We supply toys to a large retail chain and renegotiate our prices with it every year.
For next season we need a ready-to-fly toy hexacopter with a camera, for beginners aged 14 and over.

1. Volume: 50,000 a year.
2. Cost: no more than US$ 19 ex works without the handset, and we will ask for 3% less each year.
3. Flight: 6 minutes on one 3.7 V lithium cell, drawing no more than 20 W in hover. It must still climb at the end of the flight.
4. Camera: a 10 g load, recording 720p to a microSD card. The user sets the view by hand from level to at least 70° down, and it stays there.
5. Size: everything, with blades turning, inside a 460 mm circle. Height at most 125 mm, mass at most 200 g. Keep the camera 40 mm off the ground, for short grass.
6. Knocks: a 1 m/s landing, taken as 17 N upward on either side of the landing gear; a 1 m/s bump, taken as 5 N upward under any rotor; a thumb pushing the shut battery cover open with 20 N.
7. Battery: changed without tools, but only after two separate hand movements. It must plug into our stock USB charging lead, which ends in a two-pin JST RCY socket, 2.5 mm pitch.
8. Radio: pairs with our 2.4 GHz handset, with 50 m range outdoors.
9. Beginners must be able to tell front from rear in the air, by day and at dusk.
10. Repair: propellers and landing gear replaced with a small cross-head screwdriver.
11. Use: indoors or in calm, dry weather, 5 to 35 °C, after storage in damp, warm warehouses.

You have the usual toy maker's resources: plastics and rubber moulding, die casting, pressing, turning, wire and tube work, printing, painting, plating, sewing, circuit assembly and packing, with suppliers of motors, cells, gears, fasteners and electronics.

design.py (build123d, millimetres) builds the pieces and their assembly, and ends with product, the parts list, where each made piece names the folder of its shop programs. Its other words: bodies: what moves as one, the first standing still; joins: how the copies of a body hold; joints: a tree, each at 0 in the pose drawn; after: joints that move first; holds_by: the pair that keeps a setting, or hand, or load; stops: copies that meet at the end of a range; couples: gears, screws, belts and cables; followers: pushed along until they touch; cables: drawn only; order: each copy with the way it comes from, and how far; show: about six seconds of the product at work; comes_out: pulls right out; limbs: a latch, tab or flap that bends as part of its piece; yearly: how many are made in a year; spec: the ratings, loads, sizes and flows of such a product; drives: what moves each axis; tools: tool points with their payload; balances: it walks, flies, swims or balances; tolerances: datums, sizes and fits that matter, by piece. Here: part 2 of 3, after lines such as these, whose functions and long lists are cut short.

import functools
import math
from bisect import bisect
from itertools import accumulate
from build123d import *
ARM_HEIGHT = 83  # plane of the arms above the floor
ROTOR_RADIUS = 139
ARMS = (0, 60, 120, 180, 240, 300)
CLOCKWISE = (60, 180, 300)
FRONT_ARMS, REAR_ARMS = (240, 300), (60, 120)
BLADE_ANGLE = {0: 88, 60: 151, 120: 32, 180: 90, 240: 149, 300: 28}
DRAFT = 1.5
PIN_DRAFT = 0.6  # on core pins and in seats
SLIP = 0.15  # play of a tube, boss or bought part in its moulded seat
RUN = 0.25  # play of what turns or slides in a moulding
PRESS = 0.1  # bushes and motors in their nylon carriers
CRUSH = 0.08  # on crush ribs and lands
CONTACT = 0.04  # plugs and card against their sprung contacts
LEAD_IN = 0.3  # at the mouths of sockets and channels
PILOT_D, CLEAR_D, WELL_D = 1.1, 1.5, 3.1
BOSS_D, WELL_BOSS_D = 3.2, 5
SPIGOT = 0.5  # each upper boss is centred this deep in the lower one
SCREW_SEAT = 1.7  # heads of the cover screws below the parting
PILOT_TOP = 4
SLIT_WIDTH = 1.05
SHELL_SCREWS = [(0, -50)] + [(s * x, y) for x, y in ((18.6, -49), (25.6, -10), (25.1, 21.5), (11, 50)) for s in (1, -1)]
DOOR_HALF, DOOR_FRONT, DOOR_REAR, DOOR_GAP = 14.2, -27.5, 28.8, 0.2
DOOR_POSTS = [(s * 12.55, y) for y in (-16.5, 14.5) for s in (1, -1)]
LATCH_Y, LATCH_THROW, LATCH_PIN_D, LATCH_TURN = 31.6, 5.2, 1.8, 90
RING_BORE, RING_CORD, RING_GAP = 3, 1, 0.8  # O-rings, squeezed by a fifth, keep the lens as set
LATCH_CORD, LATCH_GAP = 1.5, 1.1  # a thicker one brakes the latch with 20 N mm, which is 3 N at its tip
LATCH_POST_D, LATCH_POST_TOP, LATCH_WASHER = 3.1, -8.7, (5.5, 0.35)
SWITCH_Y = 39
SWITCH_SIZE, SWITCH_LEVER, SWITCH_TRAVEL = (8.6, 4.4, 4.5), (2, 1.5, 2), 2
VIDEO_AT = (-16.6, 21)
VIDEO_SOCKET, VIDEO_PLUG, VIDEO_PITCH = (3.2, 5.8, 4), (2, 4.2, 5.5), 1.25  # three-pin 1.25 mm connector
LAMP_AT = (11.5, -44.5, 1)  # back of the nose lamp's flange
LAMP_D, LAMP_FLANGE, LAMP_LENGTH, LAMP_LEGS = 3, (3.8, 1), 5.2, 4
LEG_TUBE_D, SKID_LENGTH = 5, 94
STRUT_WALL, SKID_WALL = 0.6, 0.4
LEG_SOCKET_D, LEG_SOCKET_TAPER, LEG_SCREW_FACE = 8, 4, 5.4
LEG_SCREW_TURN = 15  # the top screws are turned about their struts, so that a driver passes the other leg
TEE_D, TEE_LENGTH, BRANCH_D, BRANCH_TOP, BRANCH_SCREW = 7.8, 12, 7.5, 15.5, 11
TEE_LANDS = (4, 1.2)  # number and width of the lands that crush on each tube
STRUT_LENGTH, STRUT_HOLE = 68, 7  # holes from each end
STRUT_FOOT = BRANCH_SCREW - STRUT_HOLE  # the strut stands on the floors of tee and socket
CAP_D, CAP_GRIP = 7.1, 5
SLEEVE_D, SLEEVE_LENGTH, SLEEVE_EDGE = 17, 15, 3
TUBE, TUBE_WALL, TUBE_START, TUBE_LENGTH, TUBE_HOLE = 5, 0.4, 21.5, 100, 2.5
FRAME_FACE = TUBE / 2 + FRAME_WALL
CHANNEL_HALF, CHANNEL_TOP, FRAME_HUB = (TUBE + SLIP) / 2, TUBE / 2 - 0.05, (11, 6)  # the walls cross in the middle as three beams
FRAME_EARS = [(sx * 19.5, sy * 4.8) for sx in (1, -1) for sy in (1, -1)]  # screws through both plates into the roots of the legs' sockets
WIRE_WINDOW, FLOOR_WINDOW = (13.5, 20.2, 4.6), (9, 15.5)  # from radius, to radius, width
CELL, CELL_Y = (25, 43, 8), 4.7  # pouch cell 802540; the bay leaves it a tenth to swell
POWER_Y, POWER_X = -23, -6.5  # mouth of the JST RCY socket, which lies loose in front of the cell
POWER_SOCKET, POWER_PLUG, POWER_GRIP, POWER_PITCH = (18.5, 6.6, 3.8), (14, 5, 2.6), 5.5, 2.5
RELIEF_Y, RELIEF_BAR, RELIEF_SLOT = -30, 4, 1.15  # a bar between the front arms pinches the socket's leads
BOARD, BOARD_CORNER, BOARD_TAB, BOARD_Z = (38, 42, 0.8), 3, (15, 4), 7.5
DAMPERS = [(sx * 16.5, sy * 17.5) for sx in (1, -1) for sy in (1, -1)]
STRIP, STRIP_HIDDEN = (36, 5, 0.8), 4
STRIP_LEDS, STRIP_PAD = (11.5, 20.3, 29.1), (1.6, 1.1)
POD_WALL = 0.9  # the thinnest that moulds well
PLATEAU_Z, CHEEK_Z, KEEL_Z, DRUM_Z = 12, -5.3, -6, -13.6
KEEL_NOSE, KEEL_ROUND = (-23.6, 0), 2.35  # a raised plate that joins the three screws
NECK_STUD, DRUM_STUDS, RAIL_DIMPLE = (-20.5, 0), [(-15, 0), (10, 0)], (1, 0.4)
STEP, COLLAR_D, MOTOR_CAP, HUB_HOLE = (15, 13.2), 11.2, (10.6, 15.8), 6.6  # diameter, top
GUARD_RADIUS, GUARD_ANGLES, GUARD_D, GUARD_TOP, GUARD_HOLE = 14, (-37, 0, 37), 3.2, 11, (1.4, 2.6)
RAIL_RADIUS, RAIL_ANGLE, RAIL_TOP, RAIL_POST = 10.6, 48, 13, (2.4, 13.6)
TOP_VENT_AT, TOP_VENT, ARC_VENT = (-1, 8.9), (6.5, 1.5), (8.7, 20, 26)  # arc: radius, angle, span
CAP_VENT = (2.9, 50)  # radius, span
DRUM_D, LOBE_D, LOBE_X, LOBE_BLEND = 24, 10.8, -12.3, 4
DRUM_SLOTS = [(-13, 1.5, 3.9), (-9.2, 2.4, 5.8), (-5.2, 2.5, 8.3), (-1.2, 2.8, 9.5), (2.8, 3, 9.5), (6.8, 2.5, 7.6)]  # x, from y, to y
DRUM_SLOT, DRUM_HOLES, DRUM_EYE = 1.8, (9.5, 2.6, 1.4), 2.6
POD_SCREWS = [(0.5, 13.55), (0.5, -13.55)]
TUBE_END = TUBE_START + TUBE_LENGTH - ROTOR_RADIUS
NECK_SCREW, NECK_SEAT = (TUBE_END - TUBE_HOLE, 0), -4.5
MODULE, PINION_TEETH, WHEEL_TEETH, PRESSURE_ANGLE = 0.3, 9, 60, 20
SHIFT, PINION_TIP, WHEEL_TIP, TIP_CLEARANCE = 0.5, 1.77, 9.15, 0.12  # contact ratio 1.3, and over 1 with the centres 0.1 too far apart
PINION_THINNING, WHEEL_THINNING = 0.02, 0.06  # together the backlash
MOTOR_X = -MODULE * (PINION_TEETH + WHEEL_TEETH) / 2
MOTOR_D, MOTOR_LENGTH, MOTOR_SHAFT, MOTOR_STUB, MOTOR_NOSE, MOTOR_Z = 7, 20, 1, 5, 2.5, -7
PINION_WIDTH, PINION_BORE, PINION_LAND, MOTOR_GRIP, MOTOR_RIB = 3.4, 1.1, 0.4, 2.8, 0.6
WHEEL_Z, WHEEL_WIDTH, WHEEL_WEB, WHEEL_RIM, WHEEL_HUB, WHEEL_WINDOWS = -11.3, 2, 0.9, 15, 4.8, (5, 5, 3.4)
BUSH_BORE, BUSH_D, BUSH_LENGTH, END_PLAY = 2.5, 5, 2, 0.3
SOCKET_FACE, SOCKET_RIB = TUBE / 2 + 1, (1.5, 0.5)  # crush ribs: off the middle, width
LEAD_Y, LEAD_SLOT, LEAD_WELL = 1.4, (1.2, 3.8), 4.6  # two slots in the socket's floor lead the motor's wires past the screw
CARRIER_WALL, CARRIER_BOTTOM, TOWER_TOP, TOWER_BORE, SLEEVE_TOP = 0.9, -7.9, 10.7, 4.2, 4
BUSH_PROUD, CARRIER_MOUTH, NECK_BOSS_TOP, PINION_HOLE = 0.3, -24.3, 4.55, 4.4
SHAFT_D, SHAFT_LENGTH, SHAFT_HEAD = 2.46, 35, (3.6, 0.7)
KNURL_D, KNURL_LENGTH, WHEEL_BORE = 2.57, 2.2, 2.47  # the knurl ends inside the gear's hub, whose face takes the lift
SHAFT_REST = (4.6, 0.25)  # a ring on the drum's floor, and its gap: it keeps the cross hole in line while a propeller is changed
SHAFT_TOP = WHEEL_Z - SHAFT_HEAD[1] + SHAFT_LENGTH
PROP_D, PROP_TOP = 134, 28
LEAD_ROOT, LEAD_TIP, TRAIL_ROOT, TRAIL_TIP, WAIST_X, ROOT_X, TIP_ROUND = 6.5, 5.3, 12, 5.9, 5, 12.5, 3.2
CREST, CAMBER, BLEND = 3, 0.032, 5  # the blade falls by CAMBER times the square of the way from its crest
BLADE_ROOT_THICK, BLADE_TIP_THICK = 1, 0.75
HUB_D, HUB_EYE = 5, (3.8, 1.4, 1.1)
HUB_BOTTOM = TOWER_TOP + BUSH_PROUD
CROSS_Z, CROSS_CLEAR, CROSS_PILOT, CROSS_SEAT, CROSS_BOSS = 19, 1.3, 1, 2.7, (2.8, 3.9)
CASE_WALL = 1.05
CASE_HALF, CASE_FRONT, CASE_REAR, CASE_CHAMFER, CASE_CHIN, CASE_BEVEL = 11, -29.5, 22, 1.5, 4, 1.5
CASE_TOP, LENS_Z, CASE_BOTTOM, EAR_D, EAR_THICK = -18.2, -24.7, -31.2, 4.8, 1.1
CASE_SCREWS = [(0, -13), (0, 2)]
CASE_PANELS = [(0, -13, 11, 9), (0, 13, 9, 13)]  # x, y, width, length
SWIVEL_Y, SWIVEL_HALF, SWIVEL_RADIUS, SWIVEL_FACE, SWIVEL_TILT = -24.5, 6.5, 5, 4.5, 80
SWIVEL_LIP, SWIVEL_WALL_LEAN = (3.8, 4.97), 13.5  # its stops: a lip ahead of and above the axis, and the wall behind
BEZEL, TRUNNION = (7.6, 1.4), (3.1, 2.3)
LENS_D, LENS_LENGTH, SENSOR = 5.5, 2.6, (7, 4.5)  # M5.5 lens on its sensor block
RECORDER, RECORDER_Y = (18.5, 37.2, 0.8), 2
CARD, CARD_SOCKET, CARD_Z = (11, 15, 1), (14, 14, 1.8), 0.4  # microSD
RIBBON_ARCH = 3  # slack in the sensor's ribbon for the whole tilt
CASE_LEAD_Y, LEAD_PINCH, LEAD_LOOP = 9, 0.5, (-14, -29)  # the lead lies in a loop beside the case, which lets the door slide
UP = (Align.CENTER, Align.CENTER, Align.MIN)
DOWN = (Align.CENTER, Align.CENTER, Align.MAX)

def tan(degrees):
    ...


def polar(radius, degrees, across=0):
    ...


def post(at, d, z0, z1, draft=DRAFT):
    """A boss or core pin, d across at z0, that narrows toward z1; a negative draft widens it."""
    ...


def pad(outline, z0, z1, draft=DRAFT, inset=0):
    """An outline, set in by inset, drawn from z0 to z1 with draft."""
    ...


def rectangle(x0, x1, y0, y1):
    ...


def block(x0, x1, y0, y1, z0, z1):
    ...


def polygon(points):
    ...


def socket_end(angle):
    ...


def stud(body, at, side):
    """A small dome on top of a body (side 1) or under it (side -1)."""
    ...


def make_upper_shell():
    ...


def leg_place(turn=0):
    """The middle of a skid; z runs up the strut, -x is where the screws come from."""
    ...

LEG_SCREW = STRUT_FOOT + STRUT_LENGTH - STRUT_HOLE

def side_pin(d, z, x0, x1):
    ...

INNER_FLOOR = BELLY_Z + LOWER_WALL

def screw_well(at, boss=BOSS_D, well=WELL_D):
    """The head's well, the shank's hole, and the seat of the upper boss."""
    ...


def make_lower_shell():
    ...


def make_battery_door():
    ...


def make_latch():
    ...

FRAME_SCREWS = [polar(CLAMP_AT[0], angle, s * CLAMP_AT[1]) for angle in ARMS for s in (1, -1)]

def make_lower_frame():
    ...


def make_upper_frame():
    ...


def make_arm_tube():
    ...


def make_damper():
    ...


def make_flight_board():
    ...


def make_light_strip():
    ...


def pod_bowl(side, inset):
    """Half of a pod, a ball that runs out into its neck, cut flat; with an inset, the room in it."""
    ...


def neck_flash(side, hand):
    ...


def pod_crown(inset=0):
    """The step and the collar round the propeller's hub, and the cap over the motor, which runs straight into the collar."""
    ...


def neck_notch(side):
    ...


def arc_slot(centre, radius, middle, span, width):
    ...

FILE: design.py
def make_pod_top():
    with BuildPart() as room:
        add(pod_bowl(1, POD_WALL))
        add(list(pod_crown(POD_WALL)))
        add([post(at, BOSS_D - 0.2, -SPIGOT, 10, -1) for at in POD_SCREWS], mode=Mode.SUBTRACT)
        keeper = MOTOR_Z + MOTOR_LENGTH + RUN  # a rib over the motor's rim keeps it in its seat
        add(block(MOTOR_X + MOTOR_D / 2 - 1.5, MOTOR_X + MOTOR_CAP[0] / 2, -0.5, 0.5, keeper, MOTOR_CAP[1]), mode=Mode.SUBTRACT)
    with BuildPart() as cover:
        add(pod_bowl(1, 0))
        add([stud(pod_bowl(1, 0), NECK_STUD, 1), *[neck_flash(1, hand) for hand in (1, -1)]])
        add(list(pod_crown()))
        add([post(polar(GUARD_RADIUS, turn), GUARD_D, GUARD_TOP, 1, -1) for turn in GUARD_ANGLES])  # three hollow posts on the outer side
        add(pad(arc_slot((0, 0), RAIL_RADIUS, 0, 2 * RAIL_ANGLE, POD_WALL), RAIL_TOP, PLATEAU_Z - 1.2, 0))
        add([post(polar(RAIL_RADIUS, s * RAIL_ANGLE), *RAIL_POST, PLATEAU_Z - 2, -1) for s in (1, -1)])
        add(room.part, mode=Mode.SUBTRACT)
        add([post(at, BOSS_D - 0.2, -SPIGOT, 0.5, -1) for at in POD_SCREWS])
        add([post(at, PILOT_D + 0.05, -SPIGOT, PILOT_TOP, PIN_DRAFT) for at in POD_SCREWS], mode=Mode.SUBTRACT)
        add([post(polar(GUARD_RADIUS, turn), GUARD_HOLE[0], GUARD_TOP, GUARD_TOP - GUARD_HOLE[1], 1) for turn in GUARD_ANGLES], mode=Mode.SUBTRACT)
        add([post(polar(RAIL_RADIUS, s * RAIL_ANGLE), 1, RAIL_POST[1], RAIL_POST[1] - 1, 1) for s in (1, -1)], mode=Mode.SUBTRACT)
        add([post((ARC_VENT[0], 0), RAIL_DIMPLE[0], PLATEAU_Z, PLATEAU_Z - RAIL_DIMPLE[1], 20), neck_notch(1)], mode=Mode.SUBTRACT)
        with BuildSketch(Plane.XY.offset(PLATEAU_Z - 1.5)):
            Circle(HUB_HOLE / 2)
            for s in (1, -1):
                with Locations((TOP_VENT_AT[0], s * TOP_VENT_AT[1])):
                    Ellipse(TOP_VENT[0] / 2, TOP_VENT[1] / 2)
                add(arc_slot((0, 0), ARC_VENT[0], s * ARC_VENT[1], ARC_VENT[2], SLIT_WIDTH))
            for turn in (90, 180, 270):
                add(arc_slot((MOTOR_X, 0), CAP_VENT[0], turn, CAP_VENT[1] - 10, SLIT_WIDTH))
        extrude(amount=6, mode=Mode.SUBTRACT)
    return cover.part


def pod_drum(inset=0):
    """The drum round the main gear, with its lobe for the pinion."""
    big, small = DRUM_D / 2 + LOBE_BLEND, LOBE_D / 2 + LOBE_BLEND
    x = (big**2 - small**2 + LOBE_X**2) / (2 * LOBE_X)
    centre, lobe = Vector(x, math.sqrt(big**2 - x**2)), Vector(LOBE_X, 0)  # of the blend between the two
    a, b = centre.normalized() * (DRUM_D / 2 - inset), lobe + (centre - lobe).normalized() * (LOBE_D / 2 - inset)
    with BuildSketch() as plan:
        with BuildLine():
            ThreePointArc((a.X, -a.Y), (DRUM_D / 2 - inset, 0), a)
            ThreePointArc(b, (LOBE_X - LOBE_D / 2 + inset, 0), (b.X, -b.Y))
            RadiusArc(a, b, LOBE_BLEND + inset)
            RadiusArc((b.X, -b.Y), (a.X, -a.Y), LOBE_BLEND + inset)
        make_face()
    return pad(plan.sketch, CHEEK_Z + 1.2, DRUM_Z + inset, 1)


def pod_keel(inset=0):
    with BuildSketch() as plan:
        add(polygon([KEEL_NOSE, *POD_SCREWS]))
        offset(amount=KEEL_ROUND - inset)
    return pad(plan.sketch, -0.3, KEEL_Z + inset, PIN_DRAFT)


REST_Z = WHEEL_Z - SHAFT_HEAD[1] - SHAFT_REST[1]


def make_pod_bottom():
    with BuildPart() as room:
        add(pod_bowl(-1, POD_WALL))
        add([pod_drum(POD_WALL), pod_keel(POD_WALL)])
        add([post(at, WELL_BOSS_D - 0.2, 0, KEEL_Z, -1) for at in POD_SCREWS], mode=Mode.SUBTRACT)
        add(post(NECK_SCREW, WELL_BOSS_D - 0.2, -SOCKET_FACE, KEEL_Z, -1), mode=Mode.SUBTRACT)
        add(post((0, 0), SHAFT_REST[0], REST_Z, DRUM_Z, -DRAFT), mode=Mode.SUBTRACT)
    with BuildPart() as cover:
        add(pod_bowl(-1, 0))
        add([neck_flash(-1, hand) for hand in (1, -1)])
        add([pod_drum(), pod_keel()])
        fillet(cover.faces().sort_by(Axis.Z)[0].edges(), 0.6)
        add([stud(pod_drum(), at, -1) for at in DRUM_STUDS])
        add(room.part, mode=Mode.SUBTRACT)
        add([screw_well(at, BOSS_D - 0.2, WELL_D - 0.2) for at in POD_SCREWS], mode=Mode.SUBTRACT)
        add([post(NECK_SCREW, WELL_D - 0.2, NECK_SEAT, KEEL_Z - 0.5, -1), post(NECK_SCREW, CLEAR_D, 0, KEEL_Z, 0), neck_notch(-1)], mode=Mode.SUBTRACT)
        with BuildSketch(Plane.XY.offset(DRUM_Z)):
            Circle(DRUM_EYE / 2)
            for s in (1, -1):
                for x, y0, y1 in DRUM_SLOTS:
                    with Locations((x, s * (y0 + y1) / 2)):
                        SlotOverall(y1 - y0, DRUM_SLOT, rotation=90)
                with Locations((DRUM_HOLES[0], s * DRUM_HOLES[1])):
                    Circle(DRUM_HOLES[2] / 2)
        extrude(amount=REST_Z - DRUM_Z, mode=Mode.SUBTRACT)
    return cover.part


# ---------------------------------------------------------------- rotor drive
def socket_mouth():
    """A funnel that leads the tube into the socket and onto its ribs."""
    half = CHANNEL_HALF + LEAD_IN
    return pad(rectangle(-half, half, -half, half), CARRIER_MOUTH, CARRIER_MOUTH + 1.3, 20).rotate(Axis.Y, 90)


def tube_socket():
    """The room for the tube, which is pressed home on the floor, and the two slots through that floor."""
    with BuildPart() as room:
        add([block(CARRIER_MOUTH, TUBE_END, -CHANNEL_HALF, CHANNEL_HALF, -CHANNEL_HALF, CHANNEL_HALF), socket_mouth()])
        with BuildSketch(Plane.YZ.offset(TUBE_END)):
            with GridLocations(2 * LEAD_Y, 1, 2, 1):
                RectangleRounded(*LEAD_SLOT, 0.3)
        extrude(amount=CARRIER_WALL + 0.1)
    return room.part


def make_motor_carrier():
    with BuildPart() as carrier:
        with BuildSketch(Plane.YZ.offset(CARRIER_MOUTH)) as section:
            Rectangle(2 * SOCKET_FACE, 2 * SOCKET_FACE)
            chamfer(section.vertices(), 0.7)
        extrude(amount=MOTOR_X - CARRIER_MOUTH)
        well = rectangle(TUBE_END + CARRIER_WALL, MOTOR_X, -LEAD_WELL / 2, LEAD_WELL / 2)  # the leads rise in it; the cheeks beside it carry the motor
        add([pad(well, 0, s * SOCKET_FACE, -PIN_DRAFT) for s in (1, -1)], mode=Mode.SUBTRACT)
        for end, top in ((CARRIER_BOTTOM, CARRIER_BOTTOM), (SLEEVE_TOP, TOWER_TOP)):
            add(post((MOTOR_X, 0), MOTOR_D + 2 * CARRIER_WALL + 0.1, 0, end, PIN_DRAFT))
            add(post((0, 0), BUSH_D + 2 * CARRIER_WALL + 0.1, 0, top, PIN_DRAFT))
            add(pad(rectangle(MOTOR_X, 0, -0.8, 0.8), 0, end - math.copysign(0.5, end), PIN_DRAFT))
        add(pad(well, 0, SLEEVE_TOP, -PIN_DRAFT), mode=Mode.SUBTRACT)  # open to the motor's seat, from where the leads are fed in
        add(post(NECK_SCREW, BOSS_D, SOCKET_FACE, NECK_BOSS_TOP))
        add(tube_socket(), mode=Mode.SUBTRACT)
        with BuildSketch(Plane.YZ.offset(TUBE_END)):  # two crush ribs on each wall
            with PolarLocations((TUBE - CRUSH) / 2, 4), GridLocations(1, 2 * SOCKET_RIB[0], 1, 2):
                Rectangle(0.3, SOCKET_RIB[1], align=(Align.MIN, Align.CENTER))
        extrude(amount=CARRIER_MOUTH - TUBE_END)
        add(socket_mouth(), mode=Mode.SUBTRACT)
        add([post(NECK_SCREW, PILOT_D, 0, 6, 0), post(NECK_SCREW, PILOT_D, 0, -6, 0)], mode=Mode.SUBTRACT)
        with BuildPart(mode=Mode.SUBTRACT):  # the motor's seat is straight at its foot and on three ribs, and drafted between them
            add(post((MOTOR_X, 0), MOTOR_D - PRESS, MOTOR_Z + MOTOR_GRIP, SLEEVE_TOP, -1))
            with Locations((MOTOR_X, 0)), PolarLocations(MOTOR_D / 2, 3):
                Box(1, MOTOR_RIB, 2 * MOTOR_LENGTH, mode=Mode.SUBTRACT)
            add([post((MOTOR_X, 0), MOTOR_D - PRESS, MOTOR_Z, SLEEVE_TOP, 0), post((MOTOR_X, 0), PINION_HOLE, MOTOR_Z, CARRIER_BOTTOM, 0)])
        add(post((MOTOR_X, 0), MOTOR_D + 0.5, SLEEVE_TOP, SLEEVE_TOP - 0.6, 30), mode=Mode.SUBTRACT)
        for end in (CARRIER_BOTTOM, TOWER_TOP):
            seat = end - math.copysign(BUSH_LENGTH - BUSH_PROUD, end)
            add([post((0, 0), BUSH_D - PRESS, end, seat, 0), post((0, 0), TOWER_BORE, 0, seat, -PIN_DRAFT)], mode=Mode.SUBTRACT)
            add(post((0, 0), BUSH_D + 0.3, end, end - math.copysign(0.4, end), 30), mode=Mode.SUBTRACT)
    return carrier.part


def gear_outline(teeth, shift, tip, mate_tip, thinning):
    """Involute teeth, the first one on +x."""
    pressure = math.radians(PRESSURE_ANGLE)
    pitch = MODULE * teeth / 2
    base, root = pitch * math.cos(pressure), -MOTOR_X - mate_tip - TIP_CLEARANCE

    def half_angle(radius):
        roll = math.acos(min(base / radius, 1))
        thick = (math.pi / 2 + 2 * shift * math.tan(pressure) - thinning / MODULE) / teeth
        return math.degrees(thick + math.tan(pressure) - pressure - math.tan(roll) + roll)

    start = max(base, root)
    flank = [start + (tip - start) * k for k in (0, 0.45, 1)]
    with BuildSketch() as outline:
        with BuildLine():
            for k in range(teeth):
                turn, foot = 360 * k / teeth, half_angle(start)
                for s in (1, -1):
                    ThreePointArc(*[polar(r, turn + s * half_angle(r)) for r in flank])
                    if root < base:
                        Line(polar(root, turn + s * foot), polar(base, turn + s * foot))
                Line(polar(tip, turn - half_angle(tip)), polar(tip, turn + half_angle(tip)))
                Line(polar(root, turn + foot), polar(root, turn + 360 / teeth - foot))
        make_face()
    return outline.sketch


def make_pinion():
    with BuildPart() as pinion:
        extrude(gear_outline(PINION_TEETH, SHIFT, PINION_TIP, WHEEL_TIP, PINION_THINNING), amount=PINION_WIDTH, dir=(0, 0, 1))
        with BuildSketch():  # three lands in the bore crush on the motor's shaft, and spread into the grooves between them
            Circle(PINION_BORE / 2)
            with PolarLocations(PINION_BORE / 2, 3):
                Rectangle(PINION_LAND, PINION_LAND, mode=Mode.SUBTRACT)
            Circle((MOTOR_SHAFT - CRUSH) / 2)
        extrude(amount=PINION_WIDTH, mode=Mode.SUBTRACT)
    return pinion.part


WHEEL_HUB_LENGTH = CARRIER_BOTTOM - BUSH_PROUD - END_PLAY - WHEEL_Z


def make_main_gear():
    count, radius, d = WHEEL_WINDOWS
    with BuildPart() as gear:
        extrude(gear_outline(WHEEL_TEETH, -SHIFT, WHEEL_TIP, PINION_TIP, WHEEL_THINNING), amount=WHEEL_WIDTH, dir=(0, 0, 1))
        add([post((0, 0), WHEEL_RIM, z, z + way * (WHEEL_WIDTH - WHEEL_WEB) / 2) for z, way in ((0, 1), (WHEEL_WIDTH, -1))], mode=Mode.SUBTRACT)
        Cylinder(WHEEL_HUB / 2, WHEEL_HUB_LENGTH, align=UP)
        with PolarLocations(radius, count):
            Hole(d / 2)
        Hole(WHEEL_BORE / 2)
        add(post((0, 0), WHEEL_BORE + 2 * LEAD_IN * tan(30), 0, LEAD_IN, 30), mode=Mode.SUBTRACT)  # leads the knurl in
    return gear.part


def make_rotor_shaft():
    with BuildPart() as shaft:
        with Locations((0, 0, WHEEL_Z)):
            Cylinder(SHAFT_HEAD[0] / 2, SHAFT_HEAD[1], align=DOWN)
            Cylinder(SHAFT_D / 2, SHAFT_TOP - WHEEL_Z, align=UP)
            Cylinder(KNURL_D / 2, KNURL_LENGTH, align=UP)  # knurled seat of the main gear
        chamfer(shaft.edges().sort_by(Axis.Z)[-1], 0.3)
        with Locations(Location((0, 0, CROSS_Z), (90, 0, 0))):
            Hole(CROSS_CLEAR / 2)
    return shaft.part


def blade_sheet(top=0, bottom=1, drop=0, half=14):
    """The cambered sheet from which both blades are cut, between two shares of its thickness, and drop further down."""
    reach = PROP_D / 2 + 2
    sections = []
    for x in [reach * k / 18 for k in range(-18, 19)]:
        crest = CREST * math.tanh(x / BLEND)
        thick = BLADE_ROOT_THICK + (BLADE_TIP_THICK - BLADE_ROOT_THICK) * (x / reach) ** 2

        def curve(down):
            ends = [Vector(x, y, PROP_TOP - down - CAMBER * (y - crest) ** 2) for y in (-half, half)]
            return ends[0], Vector(x, 0, ends[0].Z + 2 * CAMBER * (half + crest) * half), ends[1]

        upper, lower = curve(top * thick), curve(bottom * thick + drop)
        sections.append(Wire([Edge.make_bezier(*upper), Edge.make_line(upper[2], lower[2]), Edge.make_bezier(*lower[::-1]), Edge.make_line(lower[0], upper[0])]))
    return Solid.make_loft(sections)


def blade_plan():
    blade = [(WAIST_X, -LEAD_ROOT), (ROOT_X, -TRAIL_ROOT), (PROP_D / 2 - 0.1, -TRAIL_TIP), (PROP_D / 2 - 0.1, LEAD_TIP), (ROOT_X, LEAD_ROOT)]
    with BuildSketch() as plan:
        add(polygon(blade + [(-x, -y) for x, y in blade]))
        fillet([v for v in plan.vertices() if abs(v.X) > PROP_D / 4], TIP_ROUND)
        fillet([v for v in plan.vertices() if abs(abs(v.Y) - TRAIL_ROOT) < 0.01], 1.5)
        fillet([v for v in plan.vertices() if abs(abs(v.X) - WAIST_X) < 0.01], 4)
    return plan.sketch


def hub_bore():
    return post((0, 0), SHAFT_D + 0.01, SHAFT_TOP + 0.2, HUB_BOTTOM, -PIN_DRAFT)


def cross_pin(d, y0, y1):
    return Solid.make_cylinder(d / 2, y1 - y0, Plane((0, y0, CROSS_Z), z_dir=(0, 1, 0)))


@functools.cache
def make_propeller_anticlockwise():
    under = PROP_TOP - BLADE_ROOT_THICK + 0.25
    with BuildPart() as propeller:
        add(blade_sheet())
        add(pad(blade_plan(), 15, PROP_TOP + 2, 0), mode=Mode.INTERSECT)
        add(post((0, 0), HUB_D, HUB_BOTTOM, under, -PIN_DRAFT))
        with BuildPart():  # boss of the cross screw, run up to the blades as a rib
            width, reach = CROSS_BOSS
            with BuildSketch(Plane.XZ):
                with BuildLine():
                    CenterArc((0, CROSS_Z), width / 2, 180, 180)
                    Polyline((width / 2, CROSS_Z), (width / 2 + 0.1, under - 0.2), (-width / 2 - 0.1, under - 0.2), (-width / 2, CROSS_Z))
                make_face()
            extrude(amount=HUB_D, both=True)
            for y, out in ((-CROSS_SEAT, -1), (reach, 1)):
                split(bisect_by=Plane((0, y, CROSS_Z), z_dir=(0, -out, tan(PIN_DRAFT))))
        add(hub_bore(), mode=Mode.SUBTRACT)
        add(post((0, 0), BUSH_BORE + 0.7, HUB_BOTTOM, HUB_BOTTOM + 0.4, 40), mode=Mode.SUBTRACT)
        add([post((0, 0), HUB_EYE[0], PROP_TOP + 0.5, PROP_TOP - HUB_EYE[1], 20), post((0, 0), HUB_EYE[2], PROP_TOP, SHAFT_TOP + 1.2, 1)], mode=Mode.SUBTRACT)
        add([cross_pin(CROSS_CLEAR, -5, 0), cross_pin(CROSS_PILOT, 0, 5)], mode=Mode.SUBTRACT)
    return propeller.part


def make_propeller_clockwise():
    with BuildPart() as propeller:
        add(make_propeller_anticlockwise())
        mirror(about=Plane.YZ, mode=Mode.REPLACE)
    return propeller.part


# ---------------------------------------------------------------- legs
def leg_tube(wall, length, holes):
    with BuildPart() as tube:
        with BuildSketch():
            Circle(LEG_TUBE_D / 2)
            Circle(LEG_TUBE_D / 2 - wall, mode=Mode.SUBTRACT)
        extrude(amount=length)
        add([side_pin(PILOT_D, z, -LEG_TUBE_D, 0).rotate(Axis.Z, turn) for z, turn in holes], mode=Mode.SUBTRACT)  # the screws cut their threads in these
    return tube.part


STRUT_HOLES, SKID_HOLES = [(STRUT_HOLE, 0), (STRUT_LENGTH - STRUT_HOLE, LEG_SCREW_TURN)], [(SKID_LENGTH / 2, 0)]  # height, turn


def make_leg_strut():
    return leg_tube(STRUT_WALL, STRUT_LENGTH, STRUT_HOLES)


def make_skid_tube():
    return leg_tube(SKID_WALL, SKID_LENGTH, SKID_HOLES)


def tee_bores():
    """The skid's bore in two halves and the strut's: straight on the lands, drafted between them, each with its lead-in."""
    for start, mouth, turn in ((0, TEE_LENGTH / 2, -90), (0, TEE_LENGTH / 2, 90), (STRUT_FOOT, BRANCH_TOP, 0)):
        with BuildPart() as bore:
            add(post((0, 0), LEG_TUBE_D + SLIP, start, mouth, -PIN_DRAFT))
            with PolarLocations(LEG_TUBE_D / 2, TEE_LANDS[0], 45):
                Box(1, TEE_LANDS[1], 2 * BRANCH_TOP, mode=Mode.SUBTRACT)
            add([post((0, 0), LEG_TUBE_D - CRUSH, start, mouth, 0), post((0, 0), LEG_TUBE_D + 2 * LEAD_IN, mouth, mouth - 0.8, 30)])
        yield bore.part.rotate(Axis.X, turn)


def make_skid_tee():
    with BuildPart() as tee:
        Cylinder(TEE_D / 2, TEE_LENGTH, rotation=(90, 0, 0))
        Cylinder(BRANCH_D / 2, BRANCH_TOP, align=UP)
        add([side_pin(BOSS_D, z, -LEG_SCREW_FACE, 0) for z in (0, BRANCH_SCREW)])
        add(list(tee_bores()), mode=Mode.SUBTRACT)
        add([side_pin(PILOT_D, z, -7, 0) for z in (0, BRANCH_SCREW)], mode=Mode.SUBTRACT)
    return tee.part


def make_skid_cap():
    outer, inner = CAP_D / 2, (LEG_TUBE_D + SLIP) / 2
    with BuildPart() as cap:
        with BuildSketch(Plane.XZ):
            with BuildLine():
                Polyline((outer, 0), (outer + CAP_GRIP * tan(1), -CAP_GRIP), (inner + 0.3, -CAP_GRIP), (inner, 0.3 - CAP_GRIP), (inner, 0), (inner - 0.4, 0))
                CenterArc((0, 0), inner - 0.4, 0, 90)
                Line((0, inner - 0.4), (0, outer))
                CenterArc((0, 0), outer, 0, 90)
            make_face()
        revolve(axis=Axis.Z)
    return cap.part


def make_skid_sleeve():
    with BuildPart() as sleeve:
        add([post((0, 0), SLEEVE_D, 0, s * SLEEVE_LENGTH / 2) for s in (1, -1)])
        fillet([face.outer_wire().edges()[0] for face in sleeve.faces().filter_by(Plane.XY)], SLEEVE_EDGE)
        Hole(LEG_TUBE_D / 2 - 0.2)  # undersize, to grip the skid
    return sleeve.part


# ---------------------------------------------------------------- camera
def case_body(side, inset=0):
    """Half of the camera's case; with an inset, the room in it."""
    with BuildSketch() as plan:
        add(rectangle(-CASE_HALF, CASE_HALF, CASE_FRONT, CASE_REAR))
        chamfer(plan.vertices(), CASE_CHAMFER)
    end = (CASE_TOP if side > 0 else CASE_BOTTOM) - side * inset
    with BuildPart() as body:
        add(pad(plan.sketch, LENS_Z - side * bool(inset), end, 1, inset - bool(inset) * tan(1)))
        split(bisect_by=Plane((0, CASE_FRONT + CASE_CHIN, CASE_BOTTOM), z_dir=(0, 1, 1)).offset(inset))
        for s in (1, -1):
            split(bisect_by=Plane((s * (CASE_HALF - CASE_BEVEL), 0, CASE_BOTTOM), z_dir=(-s, 0, 1)).offset(inset))
    return body.part


def case_fork(side, grow=0):
    """The gap for the swivel. A lip of its roof stops the lens at level, the foot of its leaning back wall at full tilt."""
    clear = SWIVEL_RADIUS + RUN
    half, back = SWIVEL_HALF + RING_GAP + grow, SWIVEL_Y + clear / math.cos(math.radians(SWIVEL_WALL_LEAN)) + grow
    if grow:
        return pad(rectangle(-half, half, CASE_FRONT - 2, back), LENS_Z - side, LENS_Z + side * 8, -1)
    with BuildPart() as fork:
        add(pad(rectangle(-half, half, CASE_FRONT - 2, back + 0.1), LENS_Z - side, LENS_Z + (clear if side > 0 else -8), 1))
        if side < 0:
            split(bisect_by=Plane((0, back, LENS_Z), z_dir=(0, 1, -tan(SWIVEL_WALL_LEAN))), keep=Keep.BOTTOM)
        else:
            add(block(-half, half, CASE_FRONT - 2, SWIVEL_Y - SWIVEL_LIP[0], LENS_Z + SWIVEL_LIP[1], CASE_TOP), mode=Mode.SUBTRACT)
    return fork.part


def case_half(side):
    with BuildPart() as room:
        add(case_body(side, CASE_WALL))
        add(case_fork(side, CASE_WALL), mode=Mode.SUBTRACT)
    with BuildPart() as half:
        add(case_body(side))
        add([room.part, case_fork(side)], mode=Mode.SUBTRACT)
        with Locations(Location((0, SWIVEL_Y, LENS_Z), (0, 90, 0))):
            Cylinder((TRUNNION[0] + RUN) / 2, 2 * (SWIVEL_HALF + TRUNNION[1]), mode=Mode.SUBTRACT)
    return half.part


def case_notches():
    """For the memory card, the lead, which is pinched to relieve its solder joints, and the sensor's ribbon."""
    yield block(-CARD[0] / 2 - 0.4, CARD[0] / 2 + 0.4, CASE_REAR - 2, CASE_REAR + 1, LENS_Z, LENS_Z + CARD_SOCKET[2])
    yield block(-CASE_HALF - 1, -CASE_HALF + 2, CASE_LEAD_Y - 1.9, CASE_LEAD_Y + 1.9, LENS_Z, LENS_Z + LEAD_PINCH)
    yield block(-2.5, 2.5, SWIVEL_Y + SWIVEL_RADIUS, SWIVEL_Y + SWIVEL_RADIUS + 2, LENS_Z, LENS_Z + 1.2)


def make_camera_top():
    with BuildPart() as top:
        add(case_half(1))
        for at in DOOR_POSTS:  # four blocks at its sides, each with a well for the screw to the door
            with BuildSketch(Plane.XY.offset(LENS_Z)):
                with Locations(at):
                    RectangleRounded(EAR_D, EAR_D, 0.6)
            extrude(amount=CASE_TOP - LENS_Z, taper=PIN_DRAFT)
            add([post(at, WELL_D - 0.2, CASE_TOP - EAR_THICK, LENS_Z, -PIN_DRAFT), post(at, CLEAR_D, CASE_TOP + 1, LENS_Z, 0)], mode=Mode.SUBTRACT)
        add([post(at, BOSS_D, LENS_Z, CASE_TOP - CASE_WALL, -1) for at in CASE_SCREWS])
        add([post(at, PILOT_D + 0.05, LENS_Z, LENS_Z + 4.7, PIN_DRAFT) for at in CASE_SCREWS], mode=Mode.SUBTRACT)
        add(list(case_notches()), mode=Mode.SUBTRACT)
    return top.part


CASE_SEAT = LENS_Z - RECORDER[2] - 1.1

def make_camera_bottom():
    with BuildPart() as bottom:
        add(case_half(-1))
        with BuildSketch(Plane.XY.offset(CASE_BOTTOM)):
            for x, y, width, length in CASE_PANELS:
                with Locations((x, y)):
                    Rectangle(width, length)
        extrude(amount=-0.3)
        add([post(at, WELL_BOSS_D, LENS_Z - RECORDER[2], CASE_BOTTOM + CASE_WALL, -1) for at in CASE_SCREWS])
        for at in CASE_SCREWS:
            add([post(at, WELL_D, CASE_SEAT, CASE_BOTTOM - 1, -1), post(at, CLEAR_D, LENS_Z, CASE_BOTTOM, 0)], mode=Mode.SUBTRACT)
        with BuildSketch(Plane.XY.offset(CASE_BOTTOM)):  # for the microphone and the lamp
            with Locations((6.5, -7), (-6.5, -7)):
                SlotOverall(3.2, 1.2)
        extrude(amount=CASE_WALL, mode=Mode.SUBTRACT)
    return bottom.part


def swivel_pocket(grow=0):
    """The lens looks along +z here."""
    floor = SWIVEL_FACE - 1.2
    return pad(rectangle(-SWIVEL_HALF + 1.3 - grow, SWIVEL_HALF - 1.3 + grow, -SENSOR[0] / 2 - 0.2 - grow, SENSOR[0] / 2 + 0.2 + grow), -SWIVEL_RADIUS - 1, floor + grow, 1)


def make_lens_swivel():
    with BuildPart() as swivel:
        Cylinder(SWIVEL_RADIUS, 2 * SWIVEL_HALF, rotation=(0, 90, 0))
        add(pad(rectangle(-SWIVEL_HALF, SWIVEL_HALF, -6, 6), 0, -6, 1), mode=Mode.INTERSECT)
        add(pad(rectangle(-SWIVEL_HALF, SWIVEL_HALF, -SWIVEL_RADIUS, SWIVEL_RADIUS), 0, SWIVEL_FACE, PIN_DRAFT))
        add(post((0, 0), BEZEL[0], SWIVEL_FACE, SWIVEL_FACE + BEZEL[1], 3))
        Cylinder(TRUNNION[0] / 2, 2 * (SWIVEL_HALF + TRUNNION[1]) - 0.2, rotation=(0, 90, 0))
        add([swivel_pocket(), block(-2.6, 2.6, -6, 0, -6, 0)], mode=Mode.SUBTRACT)  # with a way for the ribbon
        add(pad(rectangle(-SWIVEL_HALF + 1.25, SWIVEL_HALF - 1.25, -6, 6), -SWIVEL_RADIUS - 1, -1.6, 1), mode=Mode.SUBTRACT)  # open at the back
        Hole((LENS_D + SLIP) / 2)
    return swivel.part


# ---------------------------------------------------------------- bought parts
def make_screw(d, length, head=1.9):
    """Pan-head tapping screw with a cross recess."""
    with BuildPart() as screw:
        Cylinder(head * d / 2, 0.8 * d, align=UP)
        fillet(screw.edges().sort_by(Axis.Z)[-1], 0.35 * d)
        Cylinder(d / 2, length - 0.8 * d, align=DOWN)
        with Locations((0, 0, -length)):
            Cone(0.1 * d, d / 2, 0.8 * d, align=UP)
        with Locations((0, 0, 0.8 * d)):
            for turn in (0, 90):
                Box(d, 0.22 * d, 0.45 * d, rotation=(0, 0, turn), align=DOWN, mode=Mode.SUBTRACT)
    return screw.part


def make_motor_can():
    with BuildPart() as can:
        Cylinder(MOTOR_D / 2, MOTOR_LENGTH, align=DOWN)
        fillet(can.edges().group_by(Axis.Z)[-1], 0.4)
        Cylinder(MOTOR_NOSE / 2, 0.5, align=UP)
        with Locations((0, 0, -MOTOR_LENGTH)):
            Cylinder(MOTOR_D / 2 - 0.5, 0.8, mode=Mode.SUBTRACT)
        add(post((0, 0), MOTOR_SHAFT + 0.06, 0.5, 2 - MOTOR_LENGTH, 0), mode=Mode.SUBTRACT)
    return can.part


def make_motor_shaft():
    with BuildPart() as shaft:
        add(post((0, 0), MOTOR_SHAFT, MOTOR_STUB, 3 - MOTOR_LENGTH, 0))
        chamfer(shaft.edges().group_by(Axis.Z)[-1], 0.1)
    return shaft.part


def make_bush():
    with BuildPart() as bush:
        Cylinder(BUSH_D / 2, BUSH_LENGTH, align=UP)
        Hole(BUSH_BORE / 2)
        chamfer(bush.edges().filter_by(GeomType.CIRCLE), 0.15)
    return bush.part


def make_cell():
    with BuildPart() as cell:
        Box(*CELL, align=UP)
        fillet(cell.edges().filter_by(Axis.Y), 1.5)
    return cell.part


def make_power_socket():
    with BuildPart() as socket:
        Box(*POWER_SOCKET, align=(Align.MIN, Align.CENTER, Align.CENTER))
        Box(POWER_PLUG[0] - POWER_GRIP, POWER_PLUG[1], POWER_PLUG[2] - CONTACT, align=(Align.MIN, Align.CENTER, Align.CENTER), mode=Mode.SUBTRACT)
    return socket.part


def make_power_plug():
    with BuildPart() as plug:
        with Locations((-POWER_GRIP, 0, 0)):
            Box(*POWER_PLUG, align=(Align.MIN, Align.CENTER, Align.CENTER))
            Box(2, POWER_PLUG[1] + 1, POWER_PLUG[2] + 0.6, align=(Align.MIN, Align.CENTER, Align.CENTER))
    return plug.part


def make_video_socket():
    with BuildPart() as socket:
        Box(*VIDEO_SOCKET, align=UP)
        Box(VIDEO_PLUG[0] - CONTACT, VIDEO_PLUG[1], VIDEO_SOCKET[2] - 1, align=UP, mode=Mode.SUBTRACT)
    return socket.part


def make_video_plug():
    with BuildPart() as plug:
        Box(*VIDEO_PLUG, align=DOWN)
    return plug.part


def make_switch_body():
    length, width, high = SWITCH_SIZE
    with BuildPart() as body:
        Box(length, width, high, align=UP)
        with Locations((0, 0, high)):
            Box(SWITCH_LEVER[0] + SWITCH_TRAVEL, SWITCH_LEVER[1] + 0.2, 2, mode=Mode.SUBTRACT)
        with GridLocations(SWITCH_TRAVEL, 1, 3, 1):
            Box(0.6, 0.4, 3.2, align=DOWN)
        with GridLocations(length - 0.4, 1, 2, 1):  # legs of its steel frame
            Box(0.3, 1.1, 3, align=DOWN)
    return body.part


def make_switch_lever():
    with BuildPart() as lever:
        with Locations((-SWITCH_TRAVEL / 2, 0, SWITCH_SIZE[2] - 0.95)):
            Box(*SWITCH_LEVER[:2], SWITCH_LEVER[2] + 0.95, align=UP)
    return lever.part


def make_nose_lamp():
    with BuildPart() as lamp:
        Cylinder(LAMP_D / 2, LAMP_LENGTH, align=UP)
        fillet(lamp.edges().sort_by(Axis.Z)[-1], LAMP_D / 2 - 0.1)
        Cylinder(LAMP_FLANGE[0] / 2, LAMP_FLANGE[1], align=UP)
        with GridLocations(2.5, 1, 2, 1):
            Box(0.5, 0.5, LAMP_LEGS, align=DOWN)
    return lamp.part


def make_lens_module():
    with BuildPart() as lens:
        Box(SENSOR[0], SENSOR[0], SENSOR[1], align=DOWN)
        Cylinder(LENS_D / 2, LENS_LENGTH, align=UP)
        add(post((0, 0), 2.6, LENS_LENGTH, LENS_LENGTH - 0.5, 45), mode=Mode.SUBTRACT)
    return lens.part


CARD_END = CASE_REAR + 1


def make_recorder_board():
    rear = RECORDER_Y + RECORDER[1] / 2
    with BuildPart() as board:
        with Locations((0, RECORDER_Y, 0)):
            Box(*RECORDER, align=DOWN)
        chamfer(board.edges().filter_by(Axis.Z), 1.2)
        add(block(-CARD_SOCKET[0] / 2, CARD_SOCKET[0] / 2, rear - CARD_SOCKET[1], rear, 0, CARD_SOCKET[2]))
        add(block(-CARD[0] / 2, CARD[0] / 2, CARD_END - CARD[1], CARD_END, CARD_Z + CONTACT / 2, CARD_Z + CARD[2] - CONTACT / 2), mode=Mode.SUBTRACT)
        add(block(-4, 4, -10, -2, 0, 1))  # video processor
        add([post(at, CLEAR_D, 1, -2, 0) for at in CASE_SCREWS], mode=Mode.SUBTRACT)
    return board.part


def make_friction_ring(cord=RING_CORD):
    with BuildPart() as ring:
        Torus((RING_BORE + cord) / 2, cord / 2)
    return ring.part


def make_memory_card():
    with BuildPart() as card:
        Box(*CARD, align=(Align.CENTER, Align.MAX, Align.MIN))
    return card.part


def make_latch_screw():
    with BuildPart() as screw:
        add(make_screw(1.4, 4))
        Cylinder(LATCH_WASHER[0] / 2, LATCH_WASHER[1], align=UP)  # washer head
    return screw.part


# ---------------------------------------------------------------- places
AIR = Pos(0, 0, ARM_HEIGHT)
FLIP = Rot(180, 0, 0)
FROM_MINUS_X, FROM_MINUS_Y = Rot(0, -90, 0), Rot(90, 0, 0)
LEGS = [AIR * leg_place(turn) for turn in (0, 180)]
LIT_ARMS = FRONT_ARMS + REAR_ARMS
SWIVEL = AIR * Pos(0, SWIVEL_Y, LENS_Z) * FROM_MINUS_Y
SWITCH_BACK = INNER_FLOOR + SWITCH_SIZE[2]
SWITCH = AIR * Pos(0, SWITCH_Y, SWITCH_BACK) * Rot(0, 180, 0)
POWER_Z = -FRAME_FACE - POWER_SOCKET[2] / 2 - 0.1
VIDEO_TOP = INNER_FLOOR + VIDEO_SOCKET[2]


def arm(angle):
    return AIR * Rot(0, 0, angle)


def pod(angle):
    return arm(angle) * Pos(ROTOR_RADIUS, 0, 0)


def rotor(angle):
    return pod(angle) * Rot(0, 0, BLADE_ANGLE[angle] - angle)


def motor(angle):
    return pod(angle) * Pos(MOTOR_X, 0, MOTOR_Z) * FLIP


def strip_place(angle):
    return arm(angle) * Pos(socket_end(angle) - STRIP_HIDDEN, 0, -TUBE / 2) * FLIP


def point(place, *at):
    return [round(v, 3) for v in (place * Pos(*at)).position]


def way(place, *direction):
    return [round(b - a, 5) for a, b in zip(place.position, (place * Pos(*direction)).position)]


# ---------------------------------------------------------------- wiring
MOTOR_PAD_RADIUS = {angle: 17 if angle in (0, 180) else 20 for angle in ARMS}
MOTOR_PAD_GAP, EDGE_X, EDGE_Y = 1.35, 17, 19
MOTOR_PADS = {angle: [polar(MOTOR_PAD_RADIUS[angle], angle, s * MOTOR_PAD_GAP) for s in (1, -1)] for angle in ARMS}  # plus, switched
STRIP_PADS = {angle: [(math.copysign(EDGE_X, polar(1, angle)[0]), math.copysign(y, polar(1, angle)[1])) for y in (12.2, 10.2)] for angle in LIT_ARMS}
LAMP_PADS = {s: [(s * EDGE_X, -7.4), (s * EDGE_X, -5.4)] for s in (1, -1)}
VIDEO_PADS = [(-EDGE_X, 8), (-EDGE_X, 6.1), (-EDGE_X, 4.2)]  # plus, trigger, minus
SWITCH_PADS = [(-3, EDGE_Y), (-5, EDGE_Y)]
CELL_PADS = [(1.8, -22.4), (-1.8, -22.4)]
AERIAL_PAD = (4.5, EDGE_Y)
THIN_WIRE, LOOSE_WIRE, MOTOR_WIRE, CELL_WIRE = 0.5, 0.6, 0.7, 1.2  # 32, 30, 28 and 22 AWG; the motors are ordered with long leads
CELL_LOOP = (-5, -34, 16.8, -8.4)  # the cell's leads lie in the chin: x where they start, y and x of their turns, height
SOCKET_LOOP = ([(16.8, -31), (10.4, -37.5)], -39, -7.7)  # and so do the socket's: two turns, y of the third, height
LOOM_Z, MOTOR_LOOM_Z, BOARD_TOP = 5.2, 4.6, BOARD_Z + BOARD[2]  # the leads run at these heights over the frame


def lead(d, colour, corners, place=AIR, bodies=("frame", "frame")):
    """A wire along straight runs, bent at each corner to a little over three diameters."""
    corners, radius = [Vector(*c) for c in corners], 3.15 * d
    stops = [(corners[0], (corners[1] - corners[0]).normalized())]
    for a, b, c in zip(corners, corners[1:], corners[2:]):
        u, v = (b - a).normalized(), (c - b).normalized()
        half = math.radians(u.get_angle(v)) / 2
        run, rise = radius * math.tan(half), radius * (1 / math.cos(half) - 1)
        stops += [(b - u * run, u), *([(b + (v - u).normalized() * rise, (u + v).normalized())] if half > 0.4 else []), (b + v * run, v)]
    stops.append((corners[-1], (corners[-1] - corners[-2]).normalized()))
    stops = [stop for stop, after in zip(stops, stops[1:]) if (after[0] - stop[0]).length > 0.15] + stops[-1:]
    through = [[bodies[2 * k >= len(stops)], point(place, *at), way(place, *heading)] for k, (at, heading) in enumerate(stops)]
    return {"d": d, "finish": f"{colour} plastic", "through": through}


def onto(pad_at, outward, reach, low=LOOM_Z, rise=1.6):
    """A lead rises outside the board's edge, at reach from its pad, and is soldered on from above."""
    turn = [a + b for a, b in zip(pad_at, polar(reach, outward))]
    return [(*turn, low), (*turn, BOARD_TOP + rise), (*pad_at, BOARD_TOP + 0.2)]


def wiring():
    top = MOTOR_Z + MOTOR_LENGTH
    for angle in ARMS:
        radius, back = MOTOR_PAD_RADIUS[angle], WIRE_WINDOW[0] + 1.1
        for s, colour in zip((1, -1), ("red", "blue") if angle in CLOCKWISE else ("white", "black")):
            can, y = ROTOR_RADIUS + MOTOR_X, s * LEAD_Y
            corners = [(can + 1.6, s * 0.5, top - 0.4), (can - 0.2, s * 0.5, top + 1.5), (can - 3.7, y, top + 1.5), (can - 3.7, y, 6), (can - 4, y, 0), (back, y, 0), (back, y, MOTOR_LOOM_Z)]
            yield lead(MOTOR_WIRE, colour, corners + onto((radius, s * MOTOR_PAD_GAP), 0, 7.3 if angle % 180 else 4.5, MOTOR_LOOM_Z, 2.1), arm(angle))
    for angle in LIT_ARMS:
        out = 1 if angle in (120, 300) else -1  # the side of the arm that faces the side arm
        for s, colour, pad_at in zip((1, -1), ("red", "black"), STRIP_PADS[angle]):
            runs = [(socket_end(angle) - STRIP_HIDDEN, -s * STRIP_PAD[1], -2.95), (50, -s * STRIP_PAD[1], -2.95), (44, out * 4.8 - s * 0.4, -2.95), (37, out * 7.2, 0.4 * s), (30, out * 7.2, 2 + 0.4 * s)]
            yield lead(THIN_WIRE, colour, [(*polar(r, angle, across), z) for r, across, z in runs] + onto(pad_at, 180 * (pad_at[0] < 0), 3.7, 4 + 0.4 * s))
    for s, pads in LAMP_PADS.items():
        for k, colour, pad_at in zip((1, -1), ("red", "black"), pads):
            x, y, z = s * (LAMP_AT[0] - k * 1.25), LAMP_AT[1] + LAMP_LEGS, LAMP_AT[2]
            corners = [(x, y, z), (x, y + 2, z), (x + s, -34, 6.3), (s * (22.6 - k * 0.4), -22, 6.3), (s * (22.6 - k * 0.4), pad_at[1] - 3, LOOM_Z)]
            yield lead(THIN_WIRE, colour, corners + onto(pad_at, 180 * (s < 0), 3.7))
    for k, colour, pad_at in zip((1, -1), ("red", "black"), CELL_PADS):
        y, front, apart = POWER_Y - k * POWER_PITCH / 2, CELL_Y - CELL[1] / 2, k * 0.7
        out, turn, side, low = CELL_LOOP[0] - apart, CELL_LOOP[1] + apart, CELL_LOOP[2] - apart, CELL_LOOP[3]
        yield lead(CELL_WIRE, colour, [(out, front, low), (out, turn, low), (-side, turn, POWER_Z - 1), (-side, y, POWER_Z), (POWER_X - POWER_GRIP, y, POWER_Z)])
        turns, nose, low = SOCKET_LOOP
        loop = [(side, y, POWER_Z), *[(a - apart, b + apart, POWER_Z - 1.3) for a, b in turns], (pad_at[0], nose + apart, low), (pad_at[0], RELIEF_Y, low)]
        yield lead(CELL_WIRE, colour, [(POWER_X + POWER_SOCKET[0], y, POWER_Z), *loop, (pad_at[0], RELIEF_Y, 12.6), (*pad_at, 12.6), (*pad_at, BOARD_TOP)])
    for x, pad_at in zip((0, -SWITCH_TRAVEL), SWITCH_PADS):
        yield lead(THIN_WIRE, "red", [(x, SWITCH_Y, SWITCH_BACK + 3.2), (x, SWITCH_Y, LOOM_Z)] + onto(pad_at, 90, 3.7))
    for k, colour, pad_at in zip((-1, 0, 1), ("red", "yellow", "black"), VIDEO_PADS):
        x, y, clear, level = VIDEO_AT[0], VIDEO_AT[1] + k * VIDEO_PITCH, (-19.6, VIDEO_AT[1] + k * 0.7), LOOM_Z + 0.3 + k * 0.55
        corners = [(x, y, VIDEO_TOP), (x, y, VIDEO_TOP + 1.2), (*clear, -4.8), (*clear, level), (-22.6, 16, level), (-22.6, pad_at[1] + 2.5, level)]
        yield lead(THIN_WIRE, colour, corners + onto(pad_at, 180, 3.7, level))
        start, z, beside, (turn, low) = CASE_LEAD_Y - k * VIDEO_PITCH, LENS_Z + LEAD_PINCH / 2, x + k * 0.7, LEAD_LOOP
        corners = [(-7.5, start, z), (beside, start, z), (beside, turn, z), (beside, turn, low), (beside, y, low), (x, y, VIDEO_TOP - 1 - VIDEO_PLUG[2])]
        yield lead(LOOSE_WIRE, colour, corners, bodies=("door", "frame"))
    back = SWIVEL_Y - SWIVEL_FACE + 1.2 + SENSOR[1]
    ribbon = [(0, 0), (1, 0), (1.3, RIBBON_ARCH), (2.7, RIBBON_ARCH), (3, 0.5), (5.8, 0.5), (7.8, 0.1)]  # behind the sensor, over the lens's axis
    yield lead(0.2, "orange", [(0, back + y, LENS_Z + z) for y, z in ribbon], bodies=("swivel", "door"))
    yield lead(LOOSE_WIRE, "white", [(*AERIAL_PAD, BOARD_TOP), (*AERIAL_PAD, 20), (0, -1, 23.5)])  # quarter-wave aerial


if __name__ == "__main__":
    carrier, pod_top, pod_bottom, arm_tube = make_motor_carrier(), make_pod_top(), make_pod_bottom(), make_arm_tube()
    can, motor_shaft, pinion, main_gear, rotor_shaft, bush = make_motor_can(), make_motor_shaft(), make_pinion(), make_main_gear(), make_rotor_shaft(), make_bush()
    anticlockwise, clockwise = make_propeller_anticlockwise(), make_propeller_clockwise()
    strut, skid, tee, cap, sleeve = make_leg_strut(), make_skid_tube(), make_skid_tee(), make_skid_cap(), make_skid_sleeve()
    strip, damper, lamp, ring = make_light_strip(), make_damper(), make_nose_lamp(), make_friction_ring()
    screw_5, screw_6, screw_9, screw_12, cross_screw = *(make_screw(1.4, length) for length in (5, 6, 9, 12)), make_screw(1.2, 6.5)
    assembly = Compound(children=[
        AIR * make_lower_shell(),  # Lower shell-1
        AIR * make_upper_shell(),  # Upper shell-1
        *[AIR * Pos(*at, -SCREW_SEAT) * FLIP * screw_5 for at in SHELL_SCREWS],  # Shell screw
        AIR * make_lower_frame(),  # Lower frame-1
        AIR * make_upper_frame(),  # Upper frame-1
        *[AIR * Pos(*at, FRAME_FACE) * screw_5 for at in FRAME_SCREWS],  # Frame screw
        *[AIR * Pos(*at, FRAME_FACE) * screw_12 for at in FRAME_EARS],  # Mounting screw
        *[AIR * Pos(*at, (FRAME_FACE + BOARD_Z) / 2) * damper for at in DAMPERS],  # Damper
        AIR * Pos(0, 0, BOARD_Z) * make_flight_board(),  # Flight board-1
        *[arm(a) * Pos(TUBE_START, 0, 0) * arm_tube for a in ARMS],  # Arm tube
        *[pod(a) * carrier for a in ARMS],  # Motor carrier
        *[pod(a) * Pos(0, 0, z) * bush for a in ARMS for z in (CARRIER_BOTTOM - BUSH_PROUD, HUB_BOTTOM - BUSH_LENGTH)],  # Bush
        *[motor(a) * can for a in ARMS],  # Motor can
        *[motor(a) * motor_shaft for a in ARMS],  # Motor shaft
        *[pod(a) * Pos(MOTOR_X, 0, MOTOR_Z - MOTOR_STUB) * pinion for a in ARMS],  # Pinion
        *[pod(a) * Location((0, 0, WHEEL_Z), 180 / WHEEL_TEETH) * main_gear for a in ARMS],  # Main gear
        *[rotor(a) * rotor_shaft for a in ARMS],  # Rotor shaft
        *[rotor(a) * anticlockwise for a in (0, 120)],  # White propeller anticlockwise
        *[rotor(a) * clockwise for a in (60, 180)],  # White propeller clockwise
        rotor(240) * anticlockwise,  # Blue propeller anticlockwise-1
        rotor(300) * clockwise,  # Blue propeller clockwise-1
        *[rotor(a) * Pos(0, -CROSS_SEAT, CROSS_Z) * FROM_MINUS_Y * cross_screw for a in ARMS],  # Propeller screw
        *[pod(a) * pod_top for a in ARMS],  # Pod top
        *[pod(a) * pod_bottom for a in ARMS],  # Pod bottom
        *[pod(a) * Pos(*at, -SCREW_SEAT) * FLIP * screw_5 for a in ARMS for at in POD_SCREWS],  # Pod screw
        *[pod(a) * Pos(*NECK_SCREW, NECK_SEAT) * FLIP * screw_9 for a in ARMS],  # Neck screw
        *[strip_place(a) * strip for a in FRONT_ARMS],  # White light strip
        *[strip_place(a) * strip for a in REAR_ARMS],  # Green light strip
        *[AIR * Pos(s * LAMP_AT[0], *LAMP_AT[1:]) * FROM_MINUS_Y * lamp for s in (1, -1)],  # Nose lamp
        SWITCH * make_switch_body(),  # Switch body-1
        SWITCH * make_switch_lever(),  # Switch lever-1
        AIR * Pos(0, CELL_Y, INNER_FLOOR + DOOR_GAP) * make_cell(),  # Battery-1
        AIR * Pos(POWER_X, POWER_Y, POWER_Z) * make_power_socket(),  # Battery socket-1
        AIR * Pos(POWER_X, POWER_Y, POWER_Z) * make_power_plug(),  # Battery plug-1
        AIR * Pos(*VIDEO_AT, INNER_FLOOR) * make_video_socket(),  # Camera socket-1
        AIR * Pos(*VIDEO_AT, VIDEO_TOP - 1) * make_video_plug(),  # Camera plug-1
        AIR * make_battery_door(),  # Battery door-1
        AIR * Pos(0, LATCH_Y, 0) * make_latch(),  # Latch-1
        AIR * Pos(0, LATCH_Y, LATCH_POST_TOP - LATCH_GAP / 2) * make_friction_ring(LATCH_CORD),  # Latch ring-1
        AIR * Pos(0, LATCH_Y, LATCH_POST_TOP) * make_latch_screw(),  # Latch screw-1
        AIR * make_camera_top(),  # Camera top-1
        AIR * make_camera_bottom(),  # Camera bottom-1
        AIR * Pos(0, 0, LENS_Z) * make_recorder_board(),  # Recorder board-1
        AIR * Pos(0, CARD_END, LENS_Z + CARD_Z) * make_memory_card(),  # Memory card-1
        SWIVEL * make_lens_swivel(),  # Lens swivel-1
        SWIVEL * Pos(0, 0, SWIVEL_FACE - 1.2) * make_lens_module(),  # Lens module-1
        *[SWIVEL * Pos(s * (SWIVEL_HALF + RING_GAP / 2), 0, 0) * FROM_MINUS_X * ring for s in (1, -1)],  # Friction ring
        *[AIR * Pos(*at, CASE_SEAT) * FLIP * screw_6 for at in CASE_SCREWS],  # Case screw
        *[AIR * Pos(*at, CASE_TOP - EAR_THICK) * FLIP * screw_5 for at in DOOR_POSTS],  # Camera screw
        *[leg * Pos(0, 0, STRUT_FOOT) * strut for leg in LEGS],  # Leg strut
        *[leg * tee for leg in LEGS],  # Skid tee
        *[leg * Pos(0, SKID_LENGTH / 2, 0) * FROM_MINUS_Y * skid for leg in LEGS],  # Skid tube
        *[leg * Pos(0, s * SKID_LENGTH / 2, 0) * Rot(-s * 90, 0, 0) * cap for leg in LEGS for s in (1, -1)],  # Skid cap
        *[leg * Pos(0, s * (SKID_LENGTH / 2 - CAP_GRIP - SLEEVE_LENGTH / 2), 0) * FROM_MINUS_Y * sleeve for leg in LEGS for s in (1, -1)],  # Skid sleeve
        *[leg * Rot(0, 0, turn) * Pos(-LEG_SCREW_FACE, 0, z) * FROM_MINUS_X * screw_5 for leg in LEGS for z, turn in ((0, 0), (BRANCH_SCREW, 0), (LEG_SCREW, LEG_SCREW_TURN))],  # Leg screw
    ])


# ---------------------------------------------------------------- product
GOLD = "#cfa752 paint"
NUMBERED = list(enumerate(ARMS, 1))
PROPELLER = dict(zip(ARMS, ("White propeller anticlockwise-1", "White propeller clockwise-1", "White propeller anticlockwise-2", "White propeller clockwise-2", "Blue propeller anticlockwise-1", "Blue propeller clockwise-1")))
LIGHT = dict(zip(LIT_ARMS, ("White light strip-1", "White light strip-2", "Green light strip-1", "Green light strip-2")))
ROTOR_NAME = dict(zip(ARMS, ("left", "rear left", "rear right", "right", "front right", "front left")))
FINGERS = {"left door finger": 1, "right door finger": -1}
MOTOR_NAME = "coreless motor 7 x 20, shaft 1, 3.7 V, 1.4 A, 48000 rpm"
SWITCH_NAME = "slide switch SPDT, 8.6 x 4.4, 2 mm travel, lever 2"
RATIO = WHEEL_TEETH / PINION_TEETH
MOTOR_RATED, MOTOR_STALL, GEAR_EFFICIENCY = 0.00096, 0.0028, 0.9  # N m at 1.4 A and at 4 A
ROTOR_RPM, ROTOR_THRUST = 4700, 0.42  # rpm and N at the motor's rated torque, with 3.7 V on its terminals
# After the losses in cell, plug and leads the six lift 1.4 times the weight on a full cell and 1.15 times at 3.7 V, where the lights blink for a landing.
ABOVE, BELOW = [0, 0, 1], [0, 0, -1]


def made(folder, material, finish):
    return {"folder": folder, "material": material, "finish": finish}


def bought(name, material, finish, grams):
    return {"bought": name, "material": material, "finish": finish, "grams": grams}


def copies(name, first, last):
    return [f"{name}-{n}" for n in range(first, last + 1)]


def put(names, direction=None, travel=20):
    names = names if isinstance(names, list) else [names]
    return {"put": names, "from": direction, "travel": travel} if direction else {"put": names}


def arm_steps(n, angle):
    steps = [
        put(f"Motor carrier-{n}"),
        put(f"Bush-{2 * n - 1}", BELOW, 8),
        put(f"Bush-{2 * n}", ABOVE, 8),
        {"group": f"spindle {n}", "steps": [put(f"Rotor shaft-{n}"), put(f"Main gear-{n}", ABOVE, 40)]},
        put(f"@spindle {n}", BELOW, 40),
        put(f"Arm tube-{n}", way(arm(angle), -1, 0, 0), 12),
        put(f"Pod bottom-{n}", BELOW),
        put(f"Neck screw-{n}", BELOW),  # before the motor, whose leads are then fed past it
        {"group": f"motor {n}", "steps": [put([f"Motor can-{n}", f"Motor shaft-{n}"]), put(f"Pinion-{n}", BELOW, 8)]},
        put(f"@motor {n}", ABOVE, 40),
        put(f"Pod top-{n}", ABOVE, 30),
        put(copies("Pod screw", 2 * n - 1, 2 * n), BELOW),
        put(PROPELLER[angle], ABOVE),
        put(f"Propeller screw-{n}", way(rotor(angle), 0, -1, 0), 10),
    ]
    return {"group": f"arm {n}", "steps": steps + ([put(LIGHT[angle], BELOW, 15)] if angle in LIGHT else [])}


def leg_steps(n, leg):
    steps = [put(f"Skid tee-{n}"), put(f"Skid tube-{n}", way(leg, 0, 1, 0), 60), put(f"Leg strut-{n}", way(leg, 0, 0, 1)), put(copies("Leg screw", 3 * n - 2, 3 * n - 1), way(leg, -1, 0, 0), 10)]
    for k, s in ((2 * n - 1, 1), (2 * n, -1)):
        steps += [put(f"Skid sleeve-{k}", way(leg, 0, s, 0), 25), put(f"Skid cap-{k}", way(leg, 0, s, 0), 10)]
    return [{"group": f"leg {n}", "steps": steps}, put(f"@leg {n}", way(leg, 0, 0, -1)), put(f"Leg screw-{3 * n}", way(leg * Rot(0, 0, LEG_SCREW_TURN), -1, 0, 0), 8)]
